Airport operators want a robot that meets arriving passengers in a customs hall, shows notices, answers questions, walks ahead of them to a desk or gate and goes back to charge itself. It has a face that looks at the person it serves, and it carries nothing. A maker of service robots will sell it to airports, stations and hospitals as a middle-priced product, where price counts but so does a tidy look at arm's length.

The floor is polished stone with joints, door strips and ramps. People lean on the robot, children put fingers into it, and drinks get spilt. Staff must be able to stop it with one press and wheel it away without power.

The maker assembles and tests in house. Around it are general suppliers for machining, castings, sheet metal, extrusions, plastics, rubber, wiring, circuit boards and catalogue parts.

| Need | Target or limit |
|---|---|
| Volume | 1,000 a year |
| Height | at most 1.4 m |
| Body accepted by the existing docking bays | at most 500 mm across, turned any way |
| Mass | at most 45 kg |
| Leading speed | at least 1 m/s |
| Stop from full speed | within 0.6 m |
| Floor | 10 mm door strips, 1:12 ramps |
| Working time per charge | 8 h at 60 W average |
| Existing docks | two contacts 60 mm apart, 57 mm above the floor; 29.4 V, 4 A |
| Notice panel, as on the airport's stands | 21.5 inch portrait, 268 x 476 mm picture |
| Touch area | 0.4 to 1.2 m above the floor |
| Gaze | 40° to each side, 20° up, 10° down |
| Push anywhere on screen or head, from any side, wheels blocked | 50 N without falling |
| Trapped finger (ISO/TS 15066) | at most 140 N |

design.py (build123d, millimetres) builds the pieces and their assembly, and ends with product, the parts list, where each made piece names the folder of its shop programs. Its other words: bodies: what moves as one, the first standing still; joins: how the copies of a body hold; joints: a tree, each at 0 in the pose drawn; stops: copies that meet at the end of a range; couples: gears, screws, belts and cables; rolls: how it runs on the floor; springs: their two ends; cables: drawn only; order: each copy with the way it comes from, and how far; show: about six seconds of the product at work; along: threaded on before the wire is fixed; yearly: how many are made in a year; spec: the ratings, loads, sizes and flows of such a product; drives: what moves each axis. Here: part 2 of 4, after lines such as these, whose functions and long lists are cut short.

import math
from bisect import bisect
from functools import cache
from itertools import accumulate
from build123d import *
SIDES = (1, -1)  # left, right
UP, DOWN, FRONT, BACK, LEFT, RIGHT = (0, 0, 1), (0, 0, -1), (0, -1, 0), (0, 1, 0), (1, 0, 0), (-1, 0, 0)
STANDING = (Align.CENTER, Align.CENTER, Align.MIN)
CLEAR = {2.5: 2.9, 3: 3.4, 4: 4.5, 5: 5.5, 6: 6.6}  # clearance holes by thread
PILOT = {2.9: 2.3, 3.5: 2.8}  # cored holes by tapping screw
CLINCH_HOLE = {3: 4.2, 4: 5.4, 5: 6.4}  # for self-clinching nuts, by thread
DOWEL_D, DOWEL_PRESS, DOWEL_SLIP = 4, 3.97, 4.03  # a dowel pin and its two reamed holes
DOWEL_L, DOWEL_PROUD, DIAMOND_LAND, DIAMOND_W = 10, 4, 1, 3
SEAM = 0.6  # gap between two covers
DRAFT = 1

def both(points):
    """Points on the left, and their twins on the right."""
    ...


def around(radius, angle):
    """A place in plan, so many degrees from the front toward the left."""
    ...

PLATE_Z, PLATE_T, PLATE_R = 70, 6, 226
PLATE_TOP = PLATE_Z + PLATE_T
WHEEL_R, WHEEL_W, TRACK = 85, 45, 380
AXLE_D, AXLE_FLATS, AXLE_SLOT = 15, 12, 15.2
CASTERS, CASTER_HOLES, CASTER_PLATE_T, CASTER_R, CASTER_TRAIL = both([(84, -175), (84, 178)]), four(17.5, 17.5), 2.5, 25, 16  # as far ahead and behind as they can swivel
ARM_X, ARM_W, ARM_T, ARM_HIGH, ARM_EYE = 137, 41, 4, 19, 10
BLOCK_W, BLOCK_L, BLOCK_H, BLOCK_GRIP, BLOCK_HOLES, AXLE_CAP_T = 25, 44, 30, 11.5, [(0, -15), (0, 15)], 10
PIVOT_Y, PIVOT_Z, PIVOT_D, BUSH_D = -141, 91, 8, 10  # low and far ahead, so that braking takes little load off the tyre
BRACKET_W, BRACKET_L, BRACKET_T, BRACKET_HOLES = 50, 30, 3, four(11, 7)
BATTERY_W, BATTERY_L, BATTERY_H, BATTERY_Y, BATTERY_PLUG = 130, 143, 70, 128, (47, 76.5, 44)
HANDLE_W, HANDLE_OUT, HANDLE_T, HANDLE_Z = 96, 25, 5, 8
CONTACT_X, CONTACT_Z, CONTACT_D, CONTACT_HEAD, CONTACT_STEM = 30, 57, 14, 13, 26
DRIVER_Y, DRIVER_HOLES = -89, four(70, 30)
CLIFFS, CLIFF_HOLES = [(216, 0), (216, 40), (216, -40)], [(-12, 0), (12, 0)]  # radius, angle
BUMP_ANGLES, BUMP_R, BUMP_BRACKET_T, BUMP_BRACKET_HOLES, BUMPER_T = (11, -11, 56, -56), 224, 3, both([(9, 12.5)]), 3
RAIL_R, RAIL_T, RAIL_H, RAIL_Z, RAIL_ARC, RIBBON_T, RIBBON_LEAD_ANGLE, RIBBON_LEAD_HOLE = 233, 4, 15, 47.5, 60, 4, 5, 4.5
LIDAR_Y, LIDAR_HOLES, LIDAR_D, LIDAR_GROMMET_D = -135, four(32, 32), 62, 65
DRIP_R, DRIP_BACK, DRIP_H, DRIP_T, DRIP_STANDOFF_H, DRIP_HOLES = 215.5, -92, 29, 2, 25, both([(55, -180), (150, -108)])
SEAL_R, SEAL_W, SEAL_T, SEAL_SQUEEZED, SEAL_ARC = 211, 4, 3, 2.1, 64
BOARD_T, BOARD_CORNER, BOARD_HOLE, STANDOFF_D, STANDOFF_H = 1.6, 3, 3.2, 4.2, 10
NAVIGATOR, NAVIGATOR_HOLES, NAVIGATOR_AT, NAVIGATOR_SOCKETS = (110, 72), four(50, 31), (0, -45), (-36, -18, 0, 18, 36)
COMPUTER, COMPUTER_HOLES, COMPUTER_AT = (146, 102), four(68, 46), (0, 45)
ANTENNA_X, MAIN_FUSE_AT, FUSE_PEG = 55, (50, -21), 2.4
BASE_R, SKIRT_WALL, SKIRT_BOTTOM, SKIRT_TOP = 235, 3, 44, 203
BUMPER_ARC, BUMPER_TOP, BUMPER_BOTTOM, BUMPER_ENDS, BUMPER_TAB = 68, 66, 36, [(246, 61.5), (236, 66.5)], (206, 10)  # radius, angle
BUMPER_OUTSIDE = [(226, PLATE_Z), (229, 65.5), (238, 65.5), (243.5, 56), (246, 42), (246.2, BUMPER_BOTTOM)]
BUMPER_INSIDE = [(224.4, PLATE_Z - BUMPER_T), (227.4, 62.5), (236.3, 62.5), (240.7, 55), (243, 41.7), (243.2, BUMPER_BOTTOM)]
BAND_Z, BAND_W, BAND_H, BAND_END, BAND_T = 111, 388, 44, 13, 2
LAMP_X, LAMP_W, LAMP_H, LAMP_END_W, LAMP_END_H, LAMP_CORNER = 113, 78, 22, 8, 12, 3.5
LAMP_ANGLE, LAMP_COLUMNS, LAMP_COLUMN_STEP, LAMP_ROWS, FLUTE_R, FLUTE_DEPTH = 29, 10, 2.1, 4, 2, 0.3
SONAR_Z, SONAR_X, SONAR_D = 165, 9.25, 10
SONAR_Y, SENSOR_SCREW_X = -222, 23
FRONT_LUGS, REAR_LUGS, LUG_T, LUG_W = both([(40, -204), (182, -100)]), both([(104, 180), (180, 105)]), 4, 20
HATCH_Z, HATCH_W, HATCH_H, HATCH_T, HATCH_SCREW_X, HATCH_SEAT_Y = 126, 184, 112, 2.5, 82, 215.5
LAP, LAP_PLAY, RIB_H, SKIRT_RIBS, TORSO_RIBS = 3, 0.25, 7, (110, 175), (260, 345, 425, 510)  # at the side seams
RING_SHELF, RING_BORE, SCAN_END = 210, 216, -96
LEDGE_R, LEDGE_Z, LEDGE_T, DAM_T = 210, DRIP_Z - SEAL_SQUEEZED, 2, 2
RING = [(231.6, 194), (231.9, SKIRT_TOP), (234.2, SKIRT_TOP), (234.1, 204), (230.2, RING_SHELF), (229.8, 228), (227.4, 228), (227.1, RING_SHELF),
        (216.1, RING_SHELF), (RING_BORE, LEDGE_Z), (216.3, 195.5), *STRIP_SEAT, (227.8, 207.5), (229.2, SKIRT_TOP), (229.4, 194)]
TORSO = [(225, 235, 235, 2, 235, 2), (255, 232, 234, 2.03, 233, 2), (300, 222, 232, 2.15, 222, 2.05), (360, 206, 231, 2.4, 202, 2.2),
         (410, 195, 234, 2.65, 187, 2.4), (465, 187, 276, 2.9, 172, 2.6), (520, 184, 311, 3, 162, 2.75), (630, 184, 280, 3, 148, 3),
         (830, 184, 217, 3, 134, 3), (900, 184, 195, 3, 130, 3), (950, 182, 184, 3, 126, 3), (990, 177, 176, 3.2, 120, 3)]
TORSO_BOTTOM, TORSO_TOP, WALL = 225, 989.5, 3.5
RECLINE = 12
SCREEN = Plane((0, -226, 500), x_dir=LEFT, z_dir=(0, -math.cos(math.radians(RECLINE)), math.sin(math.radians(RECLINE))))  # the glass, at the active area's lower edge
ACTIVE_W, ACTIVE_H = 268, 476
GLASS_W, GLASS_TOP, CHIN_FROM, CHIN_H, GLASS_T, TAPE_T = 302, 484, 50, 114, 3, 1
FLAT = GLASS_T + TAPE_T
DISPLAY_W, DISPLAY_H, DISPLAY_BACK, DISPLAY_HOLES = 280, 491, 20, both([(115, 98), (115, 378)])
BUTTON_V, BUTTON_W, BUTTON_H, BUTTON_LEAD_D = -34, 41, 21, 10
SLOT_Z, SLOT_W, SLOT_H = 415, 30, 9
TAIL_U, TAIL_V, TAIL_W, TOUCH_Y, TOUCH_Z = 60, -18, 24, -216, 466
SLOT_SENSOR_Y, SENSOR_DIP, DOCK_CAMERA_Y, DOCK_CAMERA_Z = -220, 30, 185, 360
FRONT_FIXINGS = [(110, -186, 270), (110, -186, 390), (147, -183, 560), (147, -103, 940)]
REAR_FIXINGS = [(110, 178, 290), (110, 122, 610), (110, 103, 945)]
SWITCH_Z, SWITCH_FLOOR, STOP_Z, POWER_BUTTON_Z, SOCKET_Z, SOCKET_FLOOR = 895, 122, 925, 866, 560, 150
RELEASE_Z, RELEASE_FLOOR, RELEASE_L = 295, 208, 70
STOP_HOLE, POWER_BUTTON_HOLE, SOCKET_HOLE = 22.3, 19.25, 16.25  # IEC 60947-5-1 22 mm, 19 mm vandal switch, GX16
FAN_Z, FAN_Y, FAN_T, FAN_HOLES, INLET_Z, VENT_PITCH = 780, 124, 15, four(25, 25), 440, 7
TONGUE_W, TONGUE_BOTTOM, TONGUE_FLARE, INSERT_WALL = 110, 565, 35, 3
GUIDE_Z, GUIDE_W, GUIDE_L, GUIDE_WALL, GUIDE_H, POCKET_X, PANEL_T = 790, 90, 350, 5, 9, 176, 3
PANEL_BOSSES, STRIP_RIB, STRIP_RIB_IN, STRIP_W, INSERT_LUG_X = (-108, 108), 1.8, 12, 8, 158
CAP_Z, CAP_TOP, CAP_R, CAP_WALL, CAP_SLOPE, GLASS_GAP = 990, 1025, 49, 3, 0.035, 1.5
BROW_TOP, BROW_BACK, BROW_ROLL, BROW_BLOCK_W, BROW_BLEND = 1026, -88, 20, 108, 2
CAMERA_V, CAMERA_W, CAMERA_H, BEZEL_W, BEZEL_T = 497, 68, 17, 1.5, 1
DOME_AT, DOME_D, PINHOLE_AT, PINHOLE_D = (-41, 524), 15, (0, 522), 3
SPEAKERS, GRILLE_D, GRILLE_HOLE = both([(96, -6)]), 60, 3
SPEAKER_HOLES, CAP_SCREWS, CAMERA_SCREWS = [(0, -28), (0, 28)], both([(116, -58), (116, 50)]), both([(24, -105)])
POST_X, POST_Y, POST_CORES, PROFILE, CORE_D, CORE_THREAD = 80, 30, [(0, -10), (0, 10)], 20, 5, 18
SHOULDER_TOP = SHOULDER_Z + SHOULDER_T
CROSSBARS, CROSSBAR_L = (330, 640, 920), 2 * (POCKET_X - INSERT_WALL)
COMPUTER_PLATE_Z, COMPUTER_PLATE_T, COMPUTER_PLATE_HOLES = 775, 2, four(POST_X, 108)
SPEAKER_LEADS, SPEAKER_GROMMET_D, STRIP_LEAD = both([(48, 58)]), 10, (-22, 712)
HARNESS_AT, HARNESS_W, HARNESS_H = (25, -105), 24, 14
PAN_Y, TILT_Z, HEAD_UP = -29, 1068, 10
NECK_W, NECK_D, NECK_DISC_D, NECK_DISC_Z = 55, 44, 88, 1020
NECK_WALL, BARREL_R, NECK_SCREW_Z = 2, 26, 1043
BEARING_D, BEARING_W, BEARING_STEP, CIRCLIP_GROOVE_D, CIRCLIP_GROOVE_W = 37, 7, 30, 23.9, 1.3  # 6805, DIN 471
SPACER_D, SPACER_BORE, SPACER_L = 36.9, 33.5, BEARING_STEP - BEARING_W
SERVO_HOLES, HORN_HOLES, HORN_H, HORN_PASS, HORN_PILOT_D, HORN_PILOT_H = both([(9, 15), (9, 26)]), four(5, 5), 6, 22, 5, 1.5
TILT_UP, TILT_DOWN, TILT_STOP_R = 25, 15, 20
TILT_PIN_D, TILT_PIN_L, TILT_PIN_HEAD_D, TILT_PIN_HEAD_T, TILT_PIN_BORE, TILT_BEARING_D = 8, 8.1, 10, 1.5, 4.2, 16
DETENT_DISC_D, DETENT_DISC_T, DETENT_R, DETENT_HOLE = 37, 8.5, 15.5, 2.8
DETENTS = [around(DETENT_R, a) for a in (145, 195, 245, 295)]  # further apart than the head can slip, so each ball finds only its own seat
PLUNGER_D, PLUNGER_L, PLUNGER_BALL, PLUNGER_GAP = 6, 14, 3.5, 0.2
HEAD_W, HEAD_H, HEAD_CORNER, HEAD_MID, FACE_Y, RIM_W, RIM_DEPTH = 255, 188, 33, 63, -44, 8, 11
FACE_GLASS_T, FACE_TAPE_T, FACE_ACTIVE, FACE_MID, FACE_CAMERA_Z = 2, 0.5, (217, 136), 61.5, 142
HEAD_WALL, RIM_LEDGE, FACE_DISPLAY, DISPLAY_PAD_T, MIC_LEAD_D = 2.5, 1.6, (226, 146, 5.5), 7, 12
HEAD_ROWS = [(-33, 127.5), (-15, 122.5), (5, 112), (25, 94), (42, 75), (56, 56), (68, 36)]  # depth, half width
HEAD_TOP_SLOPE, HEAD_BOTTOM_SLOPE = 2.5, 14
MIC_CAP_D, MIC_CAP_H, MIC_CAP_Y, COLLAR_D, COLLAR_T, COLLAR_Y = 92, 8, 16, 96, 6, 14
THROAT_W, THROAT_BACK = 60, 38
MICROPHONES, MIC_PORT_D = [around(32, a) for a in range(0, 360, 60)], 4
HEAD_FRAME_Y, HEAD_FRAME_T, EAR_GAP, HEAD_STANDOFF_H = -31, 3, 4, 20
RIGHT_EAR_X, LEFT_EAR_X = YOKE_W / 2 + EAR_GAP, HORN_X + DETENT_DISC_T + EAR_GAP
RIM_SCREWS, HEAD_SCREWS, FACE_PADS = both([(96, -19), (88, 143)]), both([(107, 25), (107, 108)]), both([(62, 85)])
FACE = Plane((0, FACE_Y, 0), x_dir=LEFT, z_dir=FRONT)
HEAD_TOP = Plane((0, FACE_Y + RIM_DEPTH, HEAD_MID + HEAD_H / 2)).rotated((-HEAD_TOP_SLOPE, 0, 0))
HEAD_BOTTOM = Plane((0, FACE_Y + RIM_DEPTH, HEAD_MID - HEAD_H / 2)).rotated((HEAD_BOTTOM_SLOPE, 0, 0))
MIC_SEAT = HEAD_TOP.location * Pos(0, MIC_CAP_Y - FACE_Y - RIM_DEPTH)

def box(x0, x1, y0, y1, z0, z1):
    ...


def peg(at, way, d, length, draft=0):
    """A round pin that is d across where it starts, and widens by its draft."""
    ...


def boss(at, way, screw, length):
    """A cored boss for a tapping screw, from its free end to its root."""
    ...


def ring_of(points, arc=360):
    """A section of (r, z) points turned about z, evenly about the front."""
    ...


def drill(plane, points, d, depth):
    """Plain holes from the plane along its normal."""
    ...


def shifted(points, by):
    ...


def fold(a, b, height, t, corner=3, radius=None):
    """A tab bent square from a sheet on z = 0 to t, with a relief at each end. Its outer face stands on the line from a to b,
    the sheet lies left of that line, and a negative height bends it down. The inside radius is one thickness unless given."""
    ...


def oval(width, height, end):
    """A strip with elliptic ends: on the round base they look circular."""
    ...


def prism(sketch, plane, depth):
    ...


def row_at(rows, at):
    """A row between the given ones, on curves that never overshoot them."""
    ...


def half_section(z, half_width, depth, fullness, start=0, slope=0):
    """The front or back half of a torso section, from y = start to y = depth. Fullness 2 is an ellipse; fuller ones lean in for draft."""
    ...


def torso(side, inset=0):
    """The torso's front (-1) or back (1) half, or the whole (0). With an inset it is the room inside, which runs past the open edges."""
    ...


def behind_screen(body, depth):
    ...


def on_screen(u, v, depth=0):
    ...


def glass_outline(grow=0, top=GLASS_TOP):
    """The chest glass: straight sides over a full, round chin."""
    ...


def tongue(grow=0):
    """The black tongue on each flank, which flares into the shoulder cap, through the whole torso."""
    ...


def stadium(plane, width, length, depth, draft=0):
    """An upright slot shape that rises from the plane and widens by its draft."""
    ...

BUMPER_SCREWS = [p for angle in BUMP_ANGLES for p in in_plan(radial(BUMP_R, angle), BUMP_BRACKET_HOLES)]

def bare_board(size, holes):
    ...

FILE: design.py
def make_head_frame():
    """A plate behind the face display with two ears on the tilt axis; seen from behind, so +x is the robot's right."""
    t, axis, leg = HEAD_FRAME_T, -HEAD_FRAME_Y, 89
    right, left = Plane.YZ.offset(RIGHT_EAR_X), Plane.YZ.offset(-LEFT_EAR_X - t)
    right_ear, left_ear = RIGHT_EAR_X + t, LEFT_EAR_X + t
    with BuildPart() as frame:
        with BuildSketch() as outline:
            halves = [[(side * x, y) for x, y in ((ear, -13), (ear, 27 + t), (leg, 27 + t), (leg, -25), (114, -25), (114, 149))] for side, ear in ((1, right_ear), (-1, left_ear))]
            Polygon(*halves[0], *halves[1][::-1], align=None)
            fillet([v for v in outline.vertices() if abs(v.X) > 100], 17)
            fillet([v for v in outline.vertices() if abs(abs(v.X) - leg) < 0.1], 3)
            with Locations((0, 92)):
                RectangleRounded(70, 70, 10, mode=Mode.SUBTRACT)
            with Locations((0, 149)):
                RectangleRounded(20, 34, 4, mode=Mode.SUBTRACT)  # for the camera's lead
        extrude(amount=t)
        fold((right_ear, -13), (right_ear, 27), axis + 13, t, 6)
        fold((-left_ear, 27), (-left_ear, -13), axis + 15, t, 6)
        drill(Plane.XY, RIM_SCREWS, CLEAR[3], t)
        drill(Plane.XY, HEAD_SCREWS, STANDOFF_D, t)
        drill(left, [(0, axis)], TILT_BEARING_D, left_ear + right_ear)
        drill(right, [(TILT_STOP_R, axis)], CLINCH_HOLE[5], t)
        drill(left, [(z, axis + y) for y, z in DETENTS], PLUNGER_D, t)
    return frame.part


# ---------------------------------------------------------------- covers of the base

def drum(radius, z0=0, z1=250):
    return peg((0, 0, z0), UP, 2 * radius, z1 - z0)


def band_prism(grow=0):
    return prism(oval(BAND_W + 2 * grow, BAND_H + 2 * grow, BAND_END + grow), Plane((0, 0, BAND_Z), x_dir=LEFT, z_dir=FRONT), 250)


def lamp_prism(x, z, grow=0):
    """A lamp's outline: its first and last column are lower than the rest."""
    with BuildSketch() as outline:
        for width, height in ((LAMP_W, LAMP_END_H), (LAMP_W - 2 * LAMP_END_W, LAMP_H)):
            RectangleRounded(width + 2 * grow, height + 2 * grow, LAMP_CORNER + grow)
    return prism(outline.sketch, Plane((x, 0, z), x_dir=LEFT, z_dir=FRONT), 250)


def hatch_prism(grow=0):
    with BuildPart() as outline:
        with BuildSketch(Plane((0, 0, HATCH_Z), x_dir=LEFT, z_dir=BACK)):
            RectangleRounded(HATCH_W + 2 * grow, HATCH_H + 2 * grow, 14 + grow)
        extrude(amount=250)
    return outline.part


def hatch_body(inset=0, play=0):
    """The drum, sunk for the heads of the hatch's two screws."""
    return drum(BASE_R - inset).cut(*[peg((side * HATCH_SCREW_X, HATCH_SEAT_Y - inset, HATCH_Z), BACK, 8 + 1.7 * inset + play, 30, 2) for side in SIDES])


def skirt_body(side, inset=0):
    """The drum of the skirt, sunk for the lamp band at the front (-1) or the hatch at the back (1)."""
    outline, floor = (band_prism, drum(BASE_R - BAND_T - inset)) if side < 0 else (hatch_prism, hatch_body(HATCH_T + inset, 0.8))
    return drum(BASE_R - inset) - (outline(0.3 + inset) - floor)


def skirt_flank(z, inset):
    return BASE_R - inset


def lap(flank, low, high, outer, inner, length):
    """A drafted strip along both side seams, between two depths in the wall, from the front cover's edge backward."""
    heights = [low + (high - low) * k / 24 for k in range(25)]
    with BuildPart() as strip:
        for back, taper in ((0, 0), (length, 0.1)):
            with BuildSketch(Plane.XZ.offset(SEAM / 2 - back)):
                with BuildLine():
                    a, b = (Spline([(flank(z, inset), z) for z in heights]) for inset in (outer + taper, inner - taper))
                    Line(a @ 0, b @ 0)
                    Line(a @ 1, b @ 1)
                make_face()
        loft(ruled=True)
        mirror(about=Plane.YZ)
    return strip.part


def seam_lap(side, flank, wall, low, high):
    """The front cover's (-1) tongue, or the rebate for it in the rear one (1)."""
    if side < 0:
        return lap(flank, low + 2, high - 2, wall / 2 + LAP_PLAY / 2, wall - 0.1, LAP)
    return lap(flank, low, high, wall / 2 - LAP_PLAY / 2, wall + 1, LAP + SEAM)


def seam_ribs(side, flank, wall, heights):
    """Gussets that stiffen a cover's edges, and run out in its wall. The rear ones end in fingers that take the front cover's tongue against their lip."""
    ribs, finger, root = [], -6, 120
    for z in heights:
        x = flank(z, wall)
        fork = [(x - RIB_H, finger), (x - 2, finger), (x - 0.5, -3), (x - 0.3, LAP + SEAM), (x + 5, LAP + SEAM)] if side > 0 else [(x - RIB_H, 2), (x + 5, 2)]
        with BuildPart() as rib:
            with BuildSketch(Plane.YZ):
                Polygon((finger, -0.5), (root, -1.7), (root, 1.7), (finger, 0.5), align=None)
            extrude(amount=2 * BASE_R, both=True)
            with BuildSketch():
                Polygon(*fork, (x + 5, root), (x - RIB_H - 1.5, root), align=None)
                mirror(about=Plane.YZ)
            extrude(amount=2, both=True, mode=Mode.INTERSECT)
        ribs += rib.part.moved(Pos(0, 0, z) * Rot(0, 0, 90 - 90 * side)).solids()
    return Compound(ribs)


def skirt_wall(side):
    half = box(-250, 250, *sorted((side * SEAM / 2, side * 250)), SKIRT_BOTTOM, SKIRT_TOP)
    wall, joint = (skirt_body(side) - skirt_body(side, SKIRT_WALL)) & half, skirt_lap(side)
    ribs = drum(BASE_R - SKIRT_WALL / 2) & seam_ribs(side, skirt_flank, SKIRT_WALL, [z + 5 * side for z in SKIRT_RIBS])
    return (wall + joint if side < 0 else wall - joint) + ribs


def skirt_lap(side):
    return seam_lap(side, skirt_flank, SKIRT_WALL, SKIRT_BOTTOM - 1, SKIRT_TOP + 1)


def forked_lug(screw, root):
    """A foot that is open toward -y. It is drafted all round, and stands on two skids."""
    slot, tip, slope = CLEAR[screw] / 2, -7, 0.012
    with BuildPart() as lug:
        with BuildSketch(Plane.YZ):
            Polygon(*[(y, z + way * slope * y) for y, z, way in ((tip, 0.9, -1), (root, 0.9, -1), (root, LUG_T - 0.05, 1), (tip, LUG_T - 0.05, 1))], align=None)
        extrude(amount=LUG_W, both=True)
        with BuildSketch():
            with Locations(*both([(4, 0)])):
                Polygon((-0.4, tip), (0.4, tip), (1.1, root), (-1.1, root), align=None)
        extrude(amount=2)
        with BuildSketch():
            Polygon((-LUG_W / 2, tip), (LUG_W / 2, tip), (LUG_W / 2 + 2, root), (-LUG_W / 2 - 2, root), align=None)
            Circle(slot, mode=Mode.SUBTRACT)
            Polygon((-slot, 0), (-slot - 0.4, tip), (slot + 0.4, tip), (slot, 0), align=None, mode=Mode.SUBTRACT)
        extrude(amount=2 * LUG_T, mode=Mode.INTERSECT)
    return lug.part


def skirt_lug(x, y):
    return forked_lug(4, 65).moved(Pos(x, y, PLATE_TOP) * Rot(0, 0, 180 * (y < 0))) & drum(BASE_R - 2.7)


def make_front_skirt():
    notch = around(BASE_R, BUMPER_ARC)[0]
    with BuildPart() as skirt:
        add(skirt_wall(-1))
        add(box(-notch, notch, -250, 0, 0, BUMPER_TOP), mode=Mode.SUBTRACT)
        add([lamp_prism(side * LAMP_X, BAND_Z, -2.5) for side in SIDES], mode=Mode.SUBTRACT)
        add([skirt_lug(*at) for at in FRONT_LUGS])
        add([boss((side * SENSOR_SCREW_X, SONAR_Y, SONAR_Z), FRONT, 2.9, 10.5) for side in SIDES])
        add([peg((side * SONAR_X, SONAR_Y, SONAR_Z), FRONT, SONAR_D + 0.2, 15, DRAFT) for side in SIDES], mode=Mode.SUBTRACT)
    return skirt.part


def make_rear_skirt():
    with BuildPart() as skirt:
        add(skirt_wall(1))
        with BuildSketch(Plane((0, 0, HATCH_Z - 3), x_dir=LEFT, z_dir=BACK)):
            RectangleRounded(BATTERY_W + 12, BATTERY_H + 26, 2)
        extrude(amount=250, mode=Mode.SUBTRACT)
        add([skirt_lug(*at) for at in REAR_LUGS])
        add([peg((side * HATCH_SCREW_X, HATCH_SEAT_Y - 15, HATCH_Z), BACK, 7.5, 11, DRAFT) for side in SIDES])
        add([peg((side * HATCH_SCREW_X, HATCH_SEAT_Y - 15, HATCH_Z), BACK, PILOT[3.5], 14, -0.55) for side in SIDES], mode=Mode.SUBTRACT)
        add([peg((side * CONTACT_X, 220, CONTACT_Z), BACK, CONTACT_D + 1.5, 20) for side in SIDES], mode=Mode.SUBTRACT)
    return skirt.part


def make_battery_hatch():
    with BuildPart() as hatch:
        add(hatch_body())
        add(hatch_body(HATCH_T), mode=Mode.SUBTRACT)
        add(hatch_prism(), mode=Mode.INTERSECT)
        add([peg((side * HATCH_SCREW_X, HATCH_SEAT_Y, HATCH_Z), FRONT, 4, 10) for side in SIDES], mode=Mode.SUBTRACT)
    return hatch.part


def make_lamp_band():
    with BuildPart() as band:
        add(drum(BASE_R) - drum(BASE_R - BAND_T))
        add(band_prism(), mode=Mode.INTERSECT)
        add([lamp_prism(side * LAMP_X, BAND_Z, 0.2) for side in SIDES], mode=Mode.SUBTRACT)
    return band.part


def make_lamp_lens():
    """Fluted into columns and rows of cells; its origin lies on the robot's axis at the lamp's height, and turned over it serves the other side."""
    reach = BASE_R + FLUTE_R - FLUTE_DEPTH
    with BuildPart() as lens:
        add(drum(BASE_R, -20, 20) - drum(BASE_R - BAND_T, -20, 20))
        add(lamp_prism(LAMP_X, 0), mode=Mode.INTERSECT)
        drill(Plane.XY.offset(-20), [around(reach, LAMP_ANGLE + (k - LAMP_COLUMNS / 2) * LAMP_COLUMN_STEP) for k in range(1, LAMP_COLUMNS)], 2 * FLUTE_R, 40)
        with Locations(*[(0, 0, (k / LAMP_ROWS - 0.5) * LAMP_H) for k in range(1, LAMP_ROWS)]):
            Torus(reach, FLUTE_R, mode=Mode.SUBTRACT)
    return lens.part


def make_ring_window():
    """The rear half of the blue ring, in opal acrylic. Its tongue drops into the skirt, and the strip in its channel lights its floor from below."""
    with BuildPart() as ring:
        add(ring_of(RING, 179.7))
    return ring.part


def ring_ledge():
    """The seat of the drip tray's seal, with a dam across the shelf behind each end of the tray's wall."""
    low, root, top, dam = LEDGE_Z - LEDGE_T, RING_BORE + 1, RING[5][1], DRIP_BACK + 0.3
    with BuildPart() as ledge:
        add(ring_of([(LEDGE_R + 0.1, low), (root, low), (root, RING_SHELF - 1), (228.5, RING_SHELF - 1), (228.5, top), (LEDGE_R + 0.4, top), (LEDGE_R, LEDGE_Z)], 150))
        with BuildSketch(Plane.YZ):
            Polygon((-250, low), (dam + DAM_T - 0.1, low), (dam + DAM_T, LEDGE_Z), (dam + DAM_T - 0.35, top), (dam + 0.35, top), (dam, LEDGE_Z), (-250, LEDGE_Z), align=None)
        extrude(amount=250, both=True, mode=Mode.INTERSECT)
    return ledge.part


def make_front_ring():
    """The front half has no wall ahead of the lidar, which scans through the open slot over the lit floor."""
    with BuildPart() as ring:
        add(ring_of(RING, 179.7))
        with BuildSketch(Plane.YZ):
            Polygon((-250, RING_SHELF), (SCAN_END, RING_SHELF), (SCAN_END + 1, RING_SHELF + 20), (-250, RING_SHELF + 20), align=None)
        extrude(amount=250, both=True, mode=Mode.SUBTRACT)
        add(ring_ledge())
    return ring.part


def bumper_body(section, inset=0):
    """The bumper's outside or inside: its shoulder is rolled, and its ends run in to the skirt."""
    with BuildPart() as body:
        with BuildSketch(Plane.YZ) as profile:
            Polygon((0, BUMPER_BOTTOM), (0, section[0][1]), *section, align=None)
            for corner, radius in zip(section[2:], (5, 20, 40)):
                fillet(profile.vertices().sort_by_distance(corner)[0], radius - inset)
        revolve(axis=Axis.Z)
        for side in SIDES:
            a, b = (Vector(*around(r, side * angle), BUMPER_BOTTOM) for r, angle in BUMPER_ENDS)
            end = Plane(a, z_dir=(b - a).normalized().cross(Vector(UP)) * side + Vector(0, 0, 0.035))
            split(bisect_by=end.offset(-inset), keep=Keep.BOTTOM)
    return body.part


def make_bumper():
    """A soft apron, 6 ahead of the screen's chin and 11 proud of the skirt, that gives way onto the ribbon switch behind it. It hangs on four tabs."""
    tab_r, tab_arc = BUMPER_TAB
    sector = lambda r, arc: ring_of([(r, 0), (250, 0), (250, PLATE_TOP), (r, PLATE_TOP)], arc)
    with BuildPart() as bumper:
        add(bumper_body(BUMPER_OUTSIDE))
        add(bumper_body(BUMPER_INSIDE, BUMPER_T), mode=Mode.SUBTRACT)
        add(sector(BUMPER_OUTSIDE[1][0] + 0.5, 2 * BUMPER_ENDS[1][1]).fuse(*[sector(tab_r, tab_arc).rotate(Axis.Z, a) for a in BUMP_ANGLES]), mode=Mode.INTERSECT)
        drill(Plane.XY.offset(PLATE_Z - BUMPER_T), BUMPER_SCREWS, CLEAR[4], BUMPER_T)
    return bumper.part


# ---------------------------------------------------------------- covers of the torso

def torso_flank(z, inset):
    """Half the torso's width at the seam, so far inside its face."""
    below, width, above = (row_at(TORSO, z + step)[1] for step in (-8, 0, 8))
    return width - inset * math.hypot(1, (above - below) / 16)


def torso_lap(side):
    return seam_lap(side, torso_flank, WALL, TORSO_BOTTOM - 1, TONGUE_BOTTOM + 1)


def front_body(inset=0):
    return behind_screen(torso(-1, inset), FLAT + inset)


def glass_lip():
    """The thin white lip round the chest glass, drafted along the mould's pull."""
    def body(root, crest, sink, rise):
        top = GLASS_TOP + 40
        faces = [glass_outline(grow, top + sink).face().moved(SCREEN.offset(-FLAT).location).translate((0, -out, 0)) for grow, out in ((root, -sink), (crest, rise))]
        return Solid.make_loft([f.outer_wire() for f in faces], True)

    return (body(3.5, 2.7, 0.5, FLAT) - body(0.5, 0.9, 1, FLAT + 1)) & box(-200, 200, -250, 0, 0, TORSO_TOP)


def slot_prism(z, width, height, way, x=0):
    with BuildPart() as slot:
        with BuildSketch(Plane((x, 0, z), x_dir=LEFT, z_dir=way)):
            SlotOverall(width, height)
        extrude(amount=250)
    return slot.part


def make_front_shell():
    window_z = on_screen(0, (ACTIVE_H - DISPLAY_H) / 2, FLAT + WALL).Z - 1.5
    with BuildPart() as shell:
        add(front_body())
        add(front_body(WALL), mode=Mode.SUBTRACT)
        add(glass_lip())
        with BuildSketch(Plane((0, 0, window_z), x_dir=LEFT, z_dir=FRONT)):
            RectangleRounded(DISPLAY_W + 3, 600, 1.5, align=(Align.CENTER, Align.MIN))
        extrude(amount=250, mode=Mode.SUBTRACT)
        # Nothing lies behind the brow's tongue, so the shell draws off forward with cap and head in place
        add(box(-GLASS_W / 2 - 0.3, GLASS_W / 2 + 0.3, -250, -110, on_screen(0, GLASS_TOP, FLAT).Z + 0.3, CAP_Z), mode=Mode.SUBTRACT)
        add(tongue(SEAM / 2), mode=Mode.SUBTRACT)
        add(slot_prism(SLOT_Z, SLOT_W, SLOT_H, FRONT), mode=Mode.SUBTRACT)
        add(slot_prism(on_screen(0, TAIL_V, GLASS_T).Z, TAIL_W + 2, 4, FRONT, TAIL_U), mode=Mode.SUBTRACT)  # for the touch glass's tail
        add(torso_lap(-1))
        add(torso(0, WALL / 2) & seam_ribs(-1, torso_flank, WALL, [z - 10 for z in TORSO_RIBS[:3]]))
        boards = [(x + side * SENSOR_SCREW_X, y, z) for x, y, z in ((0, SLOT_SENSOR_Y, SLOT_Z), (TAIL_U, TOUCH_Y, TOUCH_Z)) for side in SIDES]
        bosses = [boss(at, FRONT, 3.5, 35) for at in both(FRONT_FIXINGS)] + [boss(at, FRONT, 2.9, 20) for at in boards]
        add(front_body(WALL / 2) & Compound(bosses))
        add(peg(on_screen(0, BUTTON_V, FLAT) + Vector(0, 8, 0), FRONT, BUTTON_LEAD_D, 12), mode=Mode.SUBTRACT)
    return shell.part


def rear_wells(inset=0):
    """The back is sunk for six screws, the charge socket and the switches."""
    floor = inset * 3 / WALL
    return [*[peg((x, y + 3 - floor, z), BACK, 10 + 1.5 * inset, 45, 2) for x, y, z in both(REAR_FIXINGS)],
            peg((0, SOCKET_FLOOR - floor, SOCKET_Z), BACK, 32 + 2 * floor, 20, 5),
            peg((0, RELEASE_FLOOR - floor, RELEASE_Z), BACK, 36 + 2 * floor, 30, 5),
            stadium(Plane((0, SWITCH_FLOOR - floor, SWITCH_Z), x_dir=LEFT, z_dir=BACK), 54 + 2 * floor, 116 + 2 * floor, 20, 5)]


def make_rear_shell():
    with BuildPart() as shell:
        add(torso(1))
        bosses = [boss((x, FAN_Y, FAN_Z + z), BACK, 3.5, 25) for x, z in FAN_HOLES] + [boss(at, BACK, 2.9, 20) for at in both([(SENSOR_SCREW_X, DOCK_CAMERA_Y, DOCK_CAMERA_Z)])]
        add(torso(1, WALL).cut(*rear_wells(WALL), *bosses), mode=Mode.SUBTRACT)
        for well in rear_wells():
            add(well, mode=Mode.SUBTRACT)
        add(tongue(SEAM / 2), mode=Mode.SUBTRACT)
        add(torso_lap(1), mode=Mode.SUBTRACT)
        add(torso(0, WALL / 2 + LAP_PLAY) & seam_ribs(1, torso_flank, WALL, TORSO_RIBS))
        add(slot_prism(DOCK_CAMERA_Z, SLOT_W, SLOT_H, BACK), mode=Mode.SUBTRACT)
        add([slot_prism(z + k * VENT_PITCH, width, 3.5, BACK) for z, width in ((FAN_Z, 40), (INLET_Z, 90)) for k in range(-3, 4)], mode=Mode.SUBTRACT)
        add([stadium(Plane(at, x_dir=LEFT, z_dir=BACK), CLEAR[4], CLEAR[4] + 2, 4) for at in both(REAR_FIXINGS)], mode=Mode.SUBTRACT)  # slots for the shrinkage
        for y, z, d in ((SWITCH_FLOOR, STOP_Z, STOP_HOLE), (SWITCH_FLOOR, POWER_BUTTON_Z, POWER_BUTTON_HOLE), (SOCKET_FLOOR, SOCKET_Z, SOCKET_HOLE),
                        (RELEASE_FLOOR, RELEASE_Z, STOP_HOLE)):
            add(peg((0, y + 1, z), FRONT, d, 5), mode=Mode.SUBTRACT)
    return shell.part


def insert_body(inset=0):
    """The left flank, with a flat pocket for the light guide."""
    pocket = stadium(Plane((POCKET_X - inset, 0, GUIDE_Z), x_dir=BACK, z_dir=LEFT), GUIDE_W + 0.6 + 2 * inset, GUIDE_L + 0.6 + 2 * inset, 20, 2)
    return torso(0, inset) - pocket


def strip_path(plane, grow, draft):
    """The outline that a side strip follows, inside the light guide."""
    return stadium(plane, GUIDE_W - 2 * (STRIP_RIB_IN - grow), GUIDE_L - 2 * (STRIP_RIB_IN - grow), STRIP_W, draft)


@cache
def make_left_side_insert():
    """A rib in its pocket carries the LED strip, and two forks behind it are screwed to the crossbars."""
    pocket, floor = Plane((POCKET_X, 0, GUIDE_Z), x_dir=BACK, z_dir=LEFT), Plane.YZ.offset(POCKET_X - INSERT_WALL)
    with BuildPart() as insert:
        add(insert_body() - insert_body(INSERT_WALL))
        add(tongue(-SEAM / 2) & box(100, 200, -100, 100, 0, 1000), mode=Mode.INTERSECT)
        notch = stadium(Plane((POCKET_X, STRIP_LEAD[0] - 10, STRIP_LEAD[1]), x_dir=BACK, z_dir=LEFT), 6, 7, STRIP_W, DRAFT)
        add(strip_path(pocket, 0, -0.6) - strip_path(pocket, -STRIP_RIB, 0.6) - notch)
        add([forked_lug(5, POCKET_X - INSERT_LUG_X - 2).moved(Plane((INSERT_LUG_X, PROFILE / 2, z), x_dir=UP, z_dir=BACK).location) for z in CROSSBARS[1:]])
        drill(floor, [(0, GUIDE_Z + z) for z in PANEL_BOSSES], CLEAR[3], INSERT_WALL)
        drill(floor, [STRIP_LEAD], 8, INSERT_WALL)  # for the strip's lead
    return insert.part


def make_right_side_insert():
    with BuildPart() as insert:
        add(make_left_side_insert())
        mirror(about=Plane.YZ, mode=Mode.REPLACE)
    return insert.part


def make_light_guide():
    with BuildPart() as guide:
        add(stadium(Plane.XY, GUIDE_W, GUIDE_L, GUIDE_H, -2))
        add(stadium(Plane.XY, GUIDE_W - 2 * GUIDE_WALL, GUIDE_L - 2 * GUIDE_WALL, GUIDE_H, 2), mode=Mode.SUBTRACT)
    return guide.part


def make_side_panel():
    """Screwed to the insert from behind, it keeps the light guide in its pocket and hides the strip."""
    with BuildPart() as panel:
        add(stadium(Plane.XY, GUIDE_W - GUIDE_WALL, GUIDE_L - GUIDE_WALL, PANEL_T, -3))
        fillet(panel.edges().group_by(Axis.Z)[-1], 2.5)
        add([boss((0, z, -GUIDE_H), UP, 2.9, GUIDE_H) for z in PANEL_BOSSES])
    return panel.part


def brow(inset=0):
    """The black bar over the chest glass: two rolled wings with blended ends, and a flat middle block."""
    def edge(z):
        return on_screen(0, 0, inset).Y + (z - on_screen(0, 0, inset).Z) * math.tan(math.radians(RECLINE)), z

    def bar(width, roll, blend=0):
        top = BROW_TOP - inset
        with BuildPart() as part:
            with BuildSketch(Plane.YZ) as profile:
                Polygon(edge(CAP_Z - inset), (BROW_BACK - inset + 1, CAP_Z - inset), (BROW_BACK - inset, top), edge(top), align=None)
                fillet(profile.vertices().sort_by_distance(edge(top))[0], roll - inset)
            extrude(amount=width, both=True)
            with BuildSketch(Plane.XZ):
                half = width / 2 - inset
                Polygon((-half - 0.1, CAP_Z - 5), (half + 0.1, CAP_Z - 5), (half - 1, BROW_TOP + 1), (1 - half, BROW_TOP + 1), align=None)
            extrude(amount=200, mode=Mode.INTERSECT)
            if blend > inset:
                ends = part.faces().sort_by(Axis.X)
                fillet([e for end in (ends[0], ends[-1]) for e in end.edges() if e.center().Z > CAP_Z and e.center().Y < BROW_BACK - 5], blend - inset)
        return part.part

    return bar(GLASS_W, BROW_ROLL, BROW_BLEND) + bar(BROW_BLOCK_W, 4)


def cap_body(inset=0):
    """The shoulders roll in to a top that rises gently to the rear, with a round recess for the neck."""
    _, width, front, front_full, back, back_full = TORSO[-1]
    centre, radius = CAP_TOP - CAP_R, CAP_R - inset
    first, sections = math.asin((CAP_Z - bool(inset) - centre) / radius), []
    for k in range(11):
        turn = first + (math.radians(87) - first) * k / 10
        z, draw_in = centre + radius * math.sin(turn), math.sqrt(CAP_R ** 2 - (CAP_Z - centre) ** 2) - radius * math.cos(turn)
        slope = CAP_SLOPE * (math.sin(turn) - math.sin(first)) / (1 - math.sin(first))
        sections.append(Wire([half_section(z, width - draw_in, draw_in - front, front_full, 0, slope),
                              half_section(z, width - draw_in, back - inset - 0.7 * (draw_in - inset), back_full, 0, slope)]))
    recess = peg((0, PAN_Y, NECK_DISC_Z - 1 - inset), UP, NECK_DISC_D + 2 + 2 * inset, 20, 3)
    return behind_screen(Solid.make_loft(sections), FLAT + inset) - recess + brow(inset)


def cap_windows(depth=8):
    """The openings in the brow, which a slide forms from the front."""
    start = lambda u, v: on_screen(u, v) + Vector(0, depth, 0)
    camera = slot_prism(on_screen(0, CAMERA_V).Z, CAMERA_W - 8, CAMERA_H - 7, FRONT) & box(-50, 50, -150, start(0, CAMERA_V).Y, 900, 1100)
    return [camera, peg(start(*DOME_AT), FRONT, DOME_D + 0.2, 20, DRAFT), peg(start(*PINHOLE_AT), FRONT, PINHOLE_D, 20, DRAFT)]


def make_shoulder_cap():
    top = Plane((0, 0, CAP_TOP), z_dir=(0, -CAP_SLOPE, 1), x_dir=LEFT)
    grille = [(0, 0)] + [around(r, a) for r, step in ((8, 60), (16, 30)) for a in range(0, 360, step)]
    with BuildPart() as cap:
        add(cap_body())
        add(cap_body(CAP_WALL), mode=Mode.SUBTRACT)
        with BuildSketch(SCREEN):  # the brow's tongue, down to the glass
            with Locations((0, GLASS_TOP + GLASS_GAP)):
                Rectangle(GLASS_W, (CAP_Z - SCREEN.origin.Z) / math.cos(math.radians(RECLINE)) + 1 - GLASS_TOP - GLASS_GAP, align=(Align.CENTER, Align.MIN))
        extrude(amount=-CAP_WALL)
        add(cap_body(CAP_WALL / 2) & Compound([boss((x, y, SHOULDER_TOP), UP, 3.5, 35) for x, y in CAP_SCREWS]))
        add(cap_windows(), mode=Mode.SUBTRACT)
        drill(top.offset(-0.9), SPEAKERS, GRILLE_D, 3)
        drill(Plane.XY.offset(CAP_TOP - 6), [p for at in SPEAKERS for p in shifted(grille, at)], GRILLE_HOLE, 8)
        drill(Plane.XY.offset(NECK_DISC_Z - 5), [(0, PAN_Y)], 68, 5)
    return cap.part


def make_camera_bezel():
    with BuildPart() as bezel:
        with BuildSketch():
            SlotOverall(CAMERA_W, CAMERA_H)
            SlotOverall(CAMERA_W - 2 * BEZEL_W, CAMERA_H - 2 * BEZEL_W, mode=Mode.SUBTRACT)
        extrude(amount=BEZEL_T)
    return bezel.part


def make_camera_window():
    with BuildPart() as window:
        with BuildSketch():
            SlotOverall(CAMERA_W - 2 * BEZEL_W - 0.4, CAMERA_H - 2 * BEZEL_W - 0.4)
        extrude(amount=BEZEL_T)
    return window.part


def make_chest_tape():
    """Black foam tape under the whole border of the glass."""
    with BuildPart() as tape:
        with BuildSketch():
            add(glass_outline(-0.2))
            with Locations((0, ACTIVE_H / 2)):
                RectangleRounded(ACTIVE_W, ACTIVE_H, 1, mode=Mode.SUBTRACT)
            with Locations((0, BUTTON_V)):
                SlotOverall(BUTTON_W + 1, BUTTON_H + 1, mode=Mode.SUBTRACT)
            with Locations((TAIL_U, TAIL_V)):  # for the touch glass's tail
                SlotOverall(TAIL_W, 2, mode=Mode.SUBTRACT)
        extrude(amount=TAPE_T)
    return tape.part


# ---------------------------------------------------------------- covers of neck and head

def neck_body(inset=0):
    """Half of the stem and of the barrel about the tilt axis; the origin lies on that axis."""
    past = bool(inset)
    with BuildPart() as stem:
        for x, less in ((SEAM / 2 - past, 0), (NECK_W / 2 - inset, 0.5)):
            with BuildSketch(Plane.YZ.offset(x)):
                Circle(BARREL_R - inset - less)
                Rectangle(NECK_D - 2 * (inset + less), 60, align=(Align.CENTER, Align.MAX))
        loft(ruled=True)
    return stem.part


def make_neck_cover():
    foot = NECK_DISC_Z - TILT_Z
    with BuildPart() as cover:
        add(neck_body())
        with BuildSketch(Plane.XZ):
            Polygon((SEAM / 2, foot), (50, foot + 0.5), (50, foot + 2.7), (SEAM / 2, foot + 3.2), align=None)
        disc = extrude(amount=50, both=True, mode=Mode.PRIVATE)
        add(disc & drum(NECK_DISC_D / 2, -60, 0))
        add(neck_body(NECK_WALL), mode=Mode.SUBTRACT)
        with BuildSketch(Plane.XZ):
            Polygon((SEAM / 2, foot), (50, foot + 0.5), (50, 3.5), (SEAM / 2, 4), align=None)
        extrude(amount=50, both=True, mode=Mode.INTERSECT)
        wall = Plane.YZ.offset(NECK_W / 2 - NECK_WALL)
        drill(wall, [(0, 0)], HORN_PASS + 11, NECK_WALL)
        drill(wall, [(0, NECK_SCREW_Z - TILT_Z)], CLEAR[3], NECK_WALL)
    return cover.part


def face_outline(inset):
    with BuildSketch() as outline:
        with Locations((0, HEAD_MID)):
            RectangleRounded(HEAD_W - 2 * inset, HEAD_H - 2 * inset, HEAD_CORNER - inset)
    return outline.sketch

def make_head_rim():
    back, seat, ledge = FACE.offset(-RIM_DEPTH), FACE_GLASS_T + FACE_TAPE_T, RIM_LEDGE
    with BuildPart() as rim:
        extrude(back * face_outline(0), RIM_DEPTH, taper=2)
        fillet(rim.edges().group_by(Axis.Y)[0], 3)
        extrude(back * face_outline(HEAD_WALL), RIM_DEPTH - seat - ledge, taper=2, mode=Mode.SUBTRACT)
        extrude(FACE.offset(-seat) * face_outline(RIM_W - 0.3), seat, taper=-2, mode=Mode.SUBTRACT)
        with BuildSketch(FACE):
            with Locations((0, FACE_MID)):
                RectangleRounded(FACE_DISPLAY[0] + 1, FACE_DISPLAY[1] + 1, 1)
            with Locations((0, FACE_CAMERA_Z)):
                Circle(4.2)
        extrude(amount=-seat - ledge, mode=Mode.SUBTRACT)
        add([boss((x, HEAD_FRAME_Y, z), FRONT, 2.9, HEAD_FRAME_Y - FACE_Y - seat - ledge) for x, z in RIM_SCREWS])
    return rim.part


def head_body(inset=0):
    """The head's back: flat on top for the microphones, rising underneath so that it can look up, with four screw wells."""
    first, last, sections = HEAD_ROWS[0][0] + SEAM / 2 - bool(inset), HEAD_ROWS[-1][0] - inset, []
    for k in range(13):
        y = first + (last - first) * k / 12
        half = row_at(HEAD_ROWS, y)[1] - inset * math.hypot(1, (row_at(HEAD_ROWS, y + 1)[1] - row_at(HEAD_ROWS, y - 1)[1]) / 2)
        run = y - HEAD_ROWS[0][0]
        top = HEAD_TOP.origin.Z - run * math.tan(math.radians(HEAD_TOP_SLOPE)) - inset
        bottom = HEAD_BOTTOM.origin.Z + run * math.tan(math.radians(HEAD_BOTTOM_SLOPE)) + inset
        with BuildSketch(Plane((0, y, (top + bottom) / 2), x_dir=LEFT, z_dir=FRONT)) as section:
            RectangleRounded(2 * half, top - bottom, HEAD_CORNER - inset - 7 * k / 12)
        sections.append(section.sketch.face().outer_wire())
    floor = HEAD_FRAME_Y + HEAD_STANDOFF_H + HEAD_WALL - inset
    return Solid.make_loft(sections).cut(*[peg((x, floor, z), BACK, 8 + 1.6 * inset, 50, 1.5) for x, z in HEAD_SCREWS])


def throat():
    """The notch in the head's underside through which the neck rises."""
    with BuildPart() as notch:
        with BuildSketch(Plane.XY.offset(-50)) as outline:
            Polygon((-THROAT_W / 2 - 1.5, -50), (THROAT_W / 2 + 1.5, -50), (THROAT_W / 2 - 0.5, THROAT_BACK), (0.5 - THROAT_W / 2, THROAT_BACK), align=None)
            fillet(outline.vertices().group_by(Axis.Y)[-1], 3)
        extrude(amount=50)
    return notch.part


def head_moulding():
    with BuildPart() as shell:
        add(head_body())
        add(head_body(HEAD_WALL), mode=Mode.SUBTRACT)
        add(throat(), mode=Mode.SUBTRACT)
        add([peg((x, HEAD_FRAME_Y + HEAD_STANDOFF_H, z), BACK, CLEAR[3], HEAD_WALL) for x, z in HEAD_SCREWS], mode=Mode.SUBTRACT)
    return shell.part


def make_head_shell():
    with BuildPart() as shell:
        add(head_moulding())
        drill(Plane(MIC_SEAT).offset(-5), [(0, 0)], MIC_LEAD_D, 6)  # for the microphones' lead
    return shell.part


def dish_room(d, high):
    """The hollow of a shallow cap with walls of 2."""
    return ring_of([(0, 0), (d / 2 - 2, 0), (d / 2 - 2.3, high - 2), (0, high - 2)])


def dish(d, high, edge):
    with BuildPart() as cap:
        Cone(d / 2, d / 2 - 0.4, high, align=STANDING)
        fillet(cap.edges().sort_by(Axis.Z)[-1], edge)
        add(dish_room(d, high), mode=Mode.SUBTRACT)
    return cap.part


def make_neck_collar():
    """A horseshoe round the throat; z points away from the head."""
    with BuildPart() as collar:
        add(dish(COLLAR_D, COLLAR_T, 3))
        with BuildSketch():
            with Locations((0, COLLAR_Y - THROAT_BACK - 2)):
                RectangleRounded(THROAT_W, 100, 3, align=(Align.CENTER, Align.MIN))
        extrude(amount=COLLAR_T, taper=-2, mode=Mode.SUBTRACT)
    return collar.part


def make_microphone_cap():
    with BuildPart() as cap:
        add(dish(MIC_CAP_D, MIC_CAP_H, 2.5))
        drill(Plane.XY, MICROPHONES, MIC_PORT_D, MIC_CAP_H)
    return cap.part


def make_face_tape():
    with BuildPart() as tape:
        with BuildSketch():
            add(face_outline(RIM_W + 0.2))
            with Locations((0, FACE_MID)):
                RectangleRounded(*FACE_ACTIVE, 1, mode=Mode.SUBTRACT)
            with Locations((0, FACE_CAMERA_Z)):
                Circle(2.5, mode=Mode.SUBTRACT)
        extrude(amount=FACE_TAPE_T)
    return tape.part


def make_display_pad():
    """Soft open-cell foam, squeezed by a quarter: it backs the face display, too lightly to push the glass off its tape."""
    with BuildPart() as pad:
        with BuildSketch():
            RectangleRounded(18, 80, 4)
        extrude(amount=DISPLAY_PAD_T)
    return pad.part


# ---------------------------------------------------------------- standard parts

SCREW_HEADS = {"ISO7380": {2.5: (4.7, 1.4), 3: (5.7, 1.65), 4: (7.6, 2.2), 5: (9.5, 2.75), 6: (10.5, 3.3)},
               "ISO4762": {6: (10, 6)}, "TAPPING": {2.9: (5.5, 2.4), 3.5: (6.6, 2.9)}}


def screw_size(name):
    kind, size = name.split()
    return kind, *map(float, size.lstrip("M").split("x"))


@cache
def make_screw(name):
    kind, d, length = screw_size(name)
    if kind == "ISO4017":
        return make_nut(d, 13, 5.3) + peg((0, 0, -length), UP, d, length + 5.3)
    across, high = SCREW_HEADS[kind][d]
    crown, tip = {"ISO7380": (0.25, 0.12), "ISO4762": (0.45, 0.12), "TAPPING": (0.33, 0.4)}[kind]
    with BuildPart() as screw:
        with BuildSketch(Plane.XZ):
            Polygon((0, -length), (d * (0.5 - tip), -length), (d / 2, d * tip * (2 if kind == "TAPPING" else 1) - length), (d / 2, 0), (across / 2, 0),
                    (across / 2, high * (0.9 if kind == "ISO4762" else 0.35)), (across * crown, high), (0, high), align=None)
        revolve(axis=Axis.Z)
        with BuildSketch(Plane.XY.offset(high)):
            RegularPolygon(0.33 * d, 6)
        extrude(amount=-0.55 * high, mode=Mode.SUBTRACT)
    return screw.part


@cache
def make_nut(d, flats, high):
    with BuildPart() as nut:
        with BuildSketch():
            RegularPolygon(flats / 2, 6, major_radius=False)
            Circle(d / 2, mode=Mode.SUBTRACT)
        extrude(amount=high)
    return nut.part


@cache
def make_sleeve(outside, bore, high):
    """Standoffs, washers, spacers and buffers."""
    with BuildPart() as sleeve:
        Cylinder(outside / 2, high, align=STANDING)
        drill(Plane.XY, [(0, 0)], bore, high)
    return sleeve.part


@cache
def make_turned(*section):
    """A round bought part, from its section of (r, z) points."""
    with BuildPart() as part:
        with BuildSketch(Plane.XZ):
            Polygon(*section, align=None)
        revolve(axis=Axis.Z)
    return part.part


def make_dowel(length):
    r, c = DOWEL_D / 2, 0.4
    return make_turned((0, 0), (r - c, 0), (r, c), (r, length - c), (r - c, length), (0, length))


def make_diamond_pin():
    """The second dowel of a pair. Its head is relieved toward the first (x), so that it clocks the piece and forgives the holes' distance."""
    r, land = DOWEL_D / 2, DIAMOND_LAND / 2
    with BuildPart() as pin:
        add(make_dowel(DOWEL_L))
        with BuildSketch(Plane.XY.offset(DOWEL_L - DOWEL_PROUD)):
            Circle(DOWEL_D)
            Polygon((DIAMOND_W / 2, 0), (land, r), (-land, r), (-DIAMOND_W / 2, 0), (-land, -r), (land, -r), align=None, mode=Mode.SUBTRACT)
        extrude(amount=DOWEL_PROUD, mode=Mode.SUBTRACT)
    return pin.part


@cache
def make_plunger():
    """The origin lies on the detent disc's face, with the ball in its seat."""
    r, ball, end = PLUNGER_D / 2, PLUNGER_BALL / 2, PLUNGER_GAP + PLUNGER_L
    with BuildPart() as plunger:
        add(make_turned((0, PLUNGER_GAP), (r - 0.7, PLUNGER_GAP), (r, PLUNGER_GAP + 0.7), (r, end - 0.5), (r - 0.5, end), (0, end)))
        with Locations((0, 0, math.sqrt(ball ** 2 - (DETENT_HOLE / 2) ** 2))):
            Sphere(ball)
        with BuildSketch(Plane.XY.offset(end)):
            RegularPolygon(1.5, 6, major_radius=False)
        extrude(amount=-2.5, mode=Mode.SUBTRACT)
    return plunger.part


def make_race(outside, bore, width):
    """A bearing ring with its corners broken."""
    r, b, c = outside / 2, bore / 2, 0.3
    return make_turned((b + c, 0), (r - c, 0), (r, c), (r, width - c), (r - c, width), (b + c, width), (b, width - c), (b, c))


def make_pan_outer_ring():
    """With its seals, which lie under its faces."""
    half = [(14.4, 0.3), (SPACER_BORE / 2 - 0.3, 0.3), (SPACER_BORE / 2, 0), (BEARING_D / 2 - 0.3, 0), (BEARING_D / 2, 0.3)]
    return make_turned(*half, *[(r, BEARING_W - z) for r, z in half[::-1]])


def make_clinch_nut(d):
    """Its body stands on the sheet."""
    shank, (across, high) = CLINCH_HOLE[d] / 2, {3: (6.3, 1.5), 4: (7.9, 2), 5: (8.7, 2)}[d]
    return make_turned((d / 2, -0.9), (shank, -0.9), (shank, 0), (across / 2, 0), (across / 2, high), (d / 2, high))


def make_cable_clamp(width, depth):
    """Self-adhesive, and drawn shut; the cables run along y."""
    with BuildPart() as clamp:
        Box(width, 10, depth, align=STANDING)
        with Locations((0, 0, depth / 2)):
            Box(width - 2.4, 10, depth - 2.4, mode=Mode.SUBTRACT)
    return clamp.part


def make_grommet(hole, sheet):
    r = hole / 2
    return make_turned((r - 2.5, -1.5), (r, -1.5), (r + 1, 0), (r, 0), (r, sheet), (r + 2.5, sheet), (r + 1.5, sheet + 1.5), (r - 2.5, sheet + 1.5))


def make_pivot_bush():
    return make_turned((PIVOT_D / 2 + 0.02, -ARM_T), (BUSH_D / 2, -ARM_T), (BUSH_D / 2, 0), (7.5, 0), (7.5, 1), (PIVOT_D / 2 + 0.02, 1))


def make_pivot_bolt():
    r = PIVOT_D / 2 - 0.02
    return make_turned((0, 5.5), (6.5, 5.5), (6.5, 0), (r, 0), (r, 0.5 - BRACKET_W), (r - 0.4, 0.1 - BRACKET_W), (3, 0.1 - BRACKET_W), (3, -BRACKET_W - 11), (0, -BRACKET_W - 11))


@cache
def make_t_nut():
    """For slot 6; a sprung ball presses on the slot's floor and keeps it where it is put. The origin lies in the profile's face."""
    with BuildPart() as nut:
        with BuildSketch(Plane.XZ.offset(5)):
            half = [(2.95, -0.3), (2.95, -1.8), (5.2, -1.8), (5.2, -3.3), (3.2, -5.3)]
            Polygon(*half, *[(-x, z) for x, z in half[::-1]], align=None)
        extrude(amount=-14)
        with Locations((0, 6, -4.5)):
            Sphere(1.5)
        drill(Plane.XY.offset(-6), [(0, 0)], 5, 6)
    return nut.part


def make_circlip():
    """DIN 471, with its two lugs."""
    bore, back, lug = CIRCLIP_GROOVE_D / 2, 3, 4.4
    with BuildPart() as clip:
        with BuildSketch():
            Circle(bore + lug)
            Rectangle(12, 20, align=(Align.CENTER, Align.MIN), mode=Mode.INTERSECT)
            with Locations((0, -0.7)):
                Circle(bore + back - 0.7)
            Circle(bore, mode=Mode.SUBTRACT)
            Rectangle(1.5, 20, align=(Align.CENTER, Align.MIN), mode=Mode.SUBTRACT)
            with Locations(*both([(3.3, bore + 1.8)])):
                Circle(1, mode=Mode.SUBTRACT)
        extrude(amount=1.2)
    return clip.part



@cache
def make_caster_plate():
    with BuildPart() as plate:
        with BuildSketch():
            RectangleRounded(46, 46, 5)
        extrude(amount=-CASTER_PLATE_T)
        add([peg((0, 0, 0), DOWN, 30, 7.5), peg((0, 0, 0), DOWN, 8, 12), peg((0, 0, -10.6), DOWN, 13, 2)])  # race and king pin
        drill(Plane.XY.offset(-CASTER_PLATE_T), CASTER_HOLES, CLEAR[4], CASTER_PLATE_T)
    return plate.part


@cache
def make_caster_fork():
    axle = (CASTER_TRAIL, CASTER_R - PLATE_Z)
    with BuildPart() as fork:
        with BuildSketch(Plane.YZ):
            Polygon((-10, -7.5), (10, -7.5), (axle[0] + 7, axle[1] + 2), (axle[0] - 6, axle[1] - 3), align=None)
            with Locations(axle):
                Circle(7.5)
        extrude(amount=12.5, both=True)
        add(box(-10.5, 10.5, -30, 30, -60, -10.5), mode=Mode.SUBTRACT)
        add([peg((0, 0, -7.5), DOWN, 33, 3), peg((-12, *axle), LEFT, 6, 24)])
        drill(Plane.XY.offset(-11), [(0, 0)], 8.1, 4)
    return fork.part


def make_caster_wheel():
    return make_turned((3.04, -10.3), (8, -10.3), (9, -8), (18, -8), (19, -9.5), (23, -9.5), (CASTER_R, -5), (CASTER_R, 5), (23, 9.5), (19, 9.5), (18, 8), (9, 8), (8, 10.3), (3.04, 10.3))


@cache
def make_hub_stator():
    """Axle and windings; z points outward from the wheel's middle, and the leads leave through the axle."""
    inner = ARM_X - BLOCK_W / 2 - 4 - TRACK / 2
    with BuildPart() as stator:
        add([peg((0, 0, inner), UP, AXLE_D, 19 - inner), peg((0, 0, -12.5), UP, 105, 25), peg((0, 0, -13.9), UP, 22, 27.8)])
        add([box(-10, 10, *sorted((s * AXLE_FLATS / 2, s * 10)), inner, inner + BLOCK_W + 4) for s in SIDES], mode=Mode.SUBTRACT)
        drill(Plane.XY.offset(inner), [(0, 0)], 7.5, 12)
    return stator.part


def make_hub_rotor():
    r = AXLE_D / 2 + 0.04
    return make_turned((0, 23), (18, 23), (22, 20), (58, 19), (62, 21), (62, -21), (58, -19), (22, -20), (18, -23), (r, -23), (r, -14), (53.2, -14), (53.2, 14), (r, 14), (r, 19.5), (0, 19.5))


@cache
def make_hub_tyre():
    with BuildPart() as tyre:
        with BuildSketch(Plane.XZ) as section:
            with Locations((62, 0)):
                Rectangle(WHEEL_R - 62, WHEEL_W, align=(Align.MIN, Align.CENTER))
            fillet(section.vertices().group_by(Axis.X)[-1], 12)
        revolve(axis=Axis.Z)
    return tyre.part


def make_battery():
    with BuildPart() as battery:
        Box(BATTERY_W, BATTERY_L, BATTERY_H, align=STANDING)
        fillet(battery.edges().filter_by(Axis.Y), 4)
        x, y, z = BATTERY_PLUG
        add(box(x - 9, x + 9, 0, y + 5, z - 18, z))  # XT60 socket, behind the hatch
        with BuildSketch(Plane((0, BATTERY_L / 2, HANDLE_Z))):  # pull handle, under the strap
            RectangleRounded(HANDLE_W, 2 * HANDLE_OUT, 12)
            RectangleRounded(HANDLE_W - 2 * HANDLE_T, 2 * (HANDLE_OUT - HANDLE_T), 12 - HANDLE_T, mode=Mode.SUBTRACT)
        extrude(amount=2 * HANDLE_T)
    return battery.part


@cache
def make_cliff_sensor():
    with BuildPart() as sensor:
        add([box(-16, 16, -5, 5, -2, 0), box(-8, 8, -6, 6, -8, 0)])
        add([peg((x, 0, -8), DOWN, 4, 1) for x in (-3.5, 3.5)])
        drill(Plane.XY.offset(-2), CLIFF_HOLES, CLEAR[3], 2)
    return sensor.part


def make_bumper_switch():
    """A ribbon that closes wherever it is pressed; the origin lies at the rail's middle height."""
    back, face = RAIL_R + RAIL_T, RAIL_R + RAIL_T + RIBBON_T
    with BuildPart() as ribbon:
        add(ring_of([(back, -RAIL_H / 2), (face - 1, -6.5), (face, -4.5), (face, 0), (face - 1, 2), (back, 3)], 2 * RAIL_ARC - 1))
    return ribbon.part


def make_harness_socket():
    """Snaps into the computer plate from the front; the origin lies in the plate's front face."""
    w, h = HARNESS_W / 2, HARNESS_H / 2
    with BuildPart() as socket:
        add([box(-w, w, -h, h, -10, 12), box(-w - 3, w + 3, -h - 2, h + 2, -2, 0), box(-w - 0.6, w + 0.6, -3, 3, COMPUTER_PLATE_T, 5)])
        add([box(1.2 - w, w - 1.2, 1.2 - h, h - 1.2, 2, 12), box(-3.2, 3.2, -h, h, 6, 9)], mode=Mode.SUBTRACT)
    return socket.part


def make_harness_plug():
    """Ends the leads of the rear shell's switches and socket, and latches in the harness socket."""
    w, h = HARNESS_W / 2 - 1.3, HARNESS_H / 2 - 1.3
    with BuildPart() as plug:
        add([box(-w, w, -h, h, 2, 22), box(-3, 3, -h - 0.5, h + 0.5, 6.5, 9)])
    return plug.part


def heat_sink(x0, x1, y0, y1, z0, z1):
    return [box(x0, x1, y0, y1, z0, z0 + 4), *[box(x, x + 1.5, y0, y1, z0, z1) for x in range(x0, x1, 6) if x + 1.5 <= x1]]


def make_wheel_driver():
    with BuildPart() as driver:
        add([box(-75, 75, -48, 48, 0, 2), box(-62, 62, -48, 38, 0, 22), *heat_sink(-61, 61, -48, 30, 18, 31)])
        add([box(x - 13, x + 13, 38, 48, 0, 16) for x in (-46, -15, 15, 46)])  # plugs for motors, supply and CAN
        drill(Plane.XY, DRIVER_HOLES, CLEAR[4], 2)
    return driver.part


def make_lidar():
    with BuildPart() as lidar:
        with BuildSketch():
            RectangleRounded(77, 77, 6)
        extrude(amount=16)
        Cylinder(LIDAR_D / 2, 38, align=STANDING)
        fillet(lidar.edges().sort_by(Axis.Z)[-1], 3)
        drill(Plane.XY, LIDAR_HOLES, CLEAR[3], 16)
    return lidar.part


def make_drip_seal():
    """Soft closed-cell foam, drawn at its free height; the origin lies on the robot's axis."""
    with BuildPart() as seal:
        add(ring_of([(SEAL_R, 0), (SEAL_R + SEAL_W, 0), (SEAL_R + SEAL_W, SEAL_T), (SEAL_R, SEAL_T)], 2 * SEAL_ARC))
    return seal.part


def make_navigator():
    with BuildPart() as computer:
        add([bare_board(NAVIGATOR, NAVIGATOR_HOLES), *heat_sink(-28, 28, -26, 14, 1, 20)])
        add([box(x - 8, x + 8, 20, 36, 1, 14) for x in NAVIGATOR_SOCKETS])  # serial, Ethernet, two USB, supply
    return computer.part


def make_computer():
    with BuildPart() as computer:
        add([bare_board(COMPUTER, COMPUTER_HOLES), *heat_sink(-43, 43, -28, 28, 1, 26)])
        add([box(x - 8, x + 8, -51, -35, 1, 14) for x in (-50, -30, -10, 10, 30, 50)])  # Ethernet, USB, sound, supply
        add([box(x - 8, x + 8, 41, 51, 1, 9) for x in (-30, -10, 10, 30)])  # displays, cameras
        for side in SIDES:  # antenna sockets
            add(box(side * ANTENNA_X - 5, side * ANTENNA_X + 5, 39, 51, 1, 13))
            add(peg((side * ANTENNA_X, 51, 7), FRONT, 6, 7), mode=Mode.SUBTRACT)
    return computer.part


def make_antenna():
    return make_turned((0, -6), (3, -6), (3, 0), (5, 0), (5, 14), (4, 58), (3, 60), (0, 60))


def make_sonar():
    """Its two transducers show in the skirt."""
    with BuildPart() as sonar:
        add([box(-28, 28, -9, 9, -BOARD_T, 0), box(-6, 6, -4, 4, -7, 0)])
        add([peg((side * SONAR_X, 0, 0), UP, SONAR_D, 12.4) for side in SIDES])
        drill(Plane.XY.offset(-BOARD_T), both([(SENSOR_SCREW_X, 0)]), BOARD_HOLE, BOARD_T)
    return sonar.part


@cache
def make_slot_sensor():
    """Its dark nose shows in the slot under the screen, and looks down at the floor 0.7 m ahead. The docking camera has the same case."""
    nose, high = 15, SLOT_H - 0.6
    with BuildPart() as sensor:
        with BuildSketch():
            SlotOverall(SLOT_W - 0.6, high)
        extrude(amount=nose)
        split(bisect_by=Plane((0, high / 2 - 1, nose)).rotated((SENSOR_DIP, 0, 0)), keep=Keep.BOTTOM)
        add([box(-28, 28, -7, 7, -BOARD_T, 0), box(-6, 6, -4, 4, -7, 0)])
        drill(Plane.XY.offset(-BOARD_T), both([(SENSOR_SCREW_X, 0)]), BOARD_HOLE, BOARD_T)
    return sensor.part
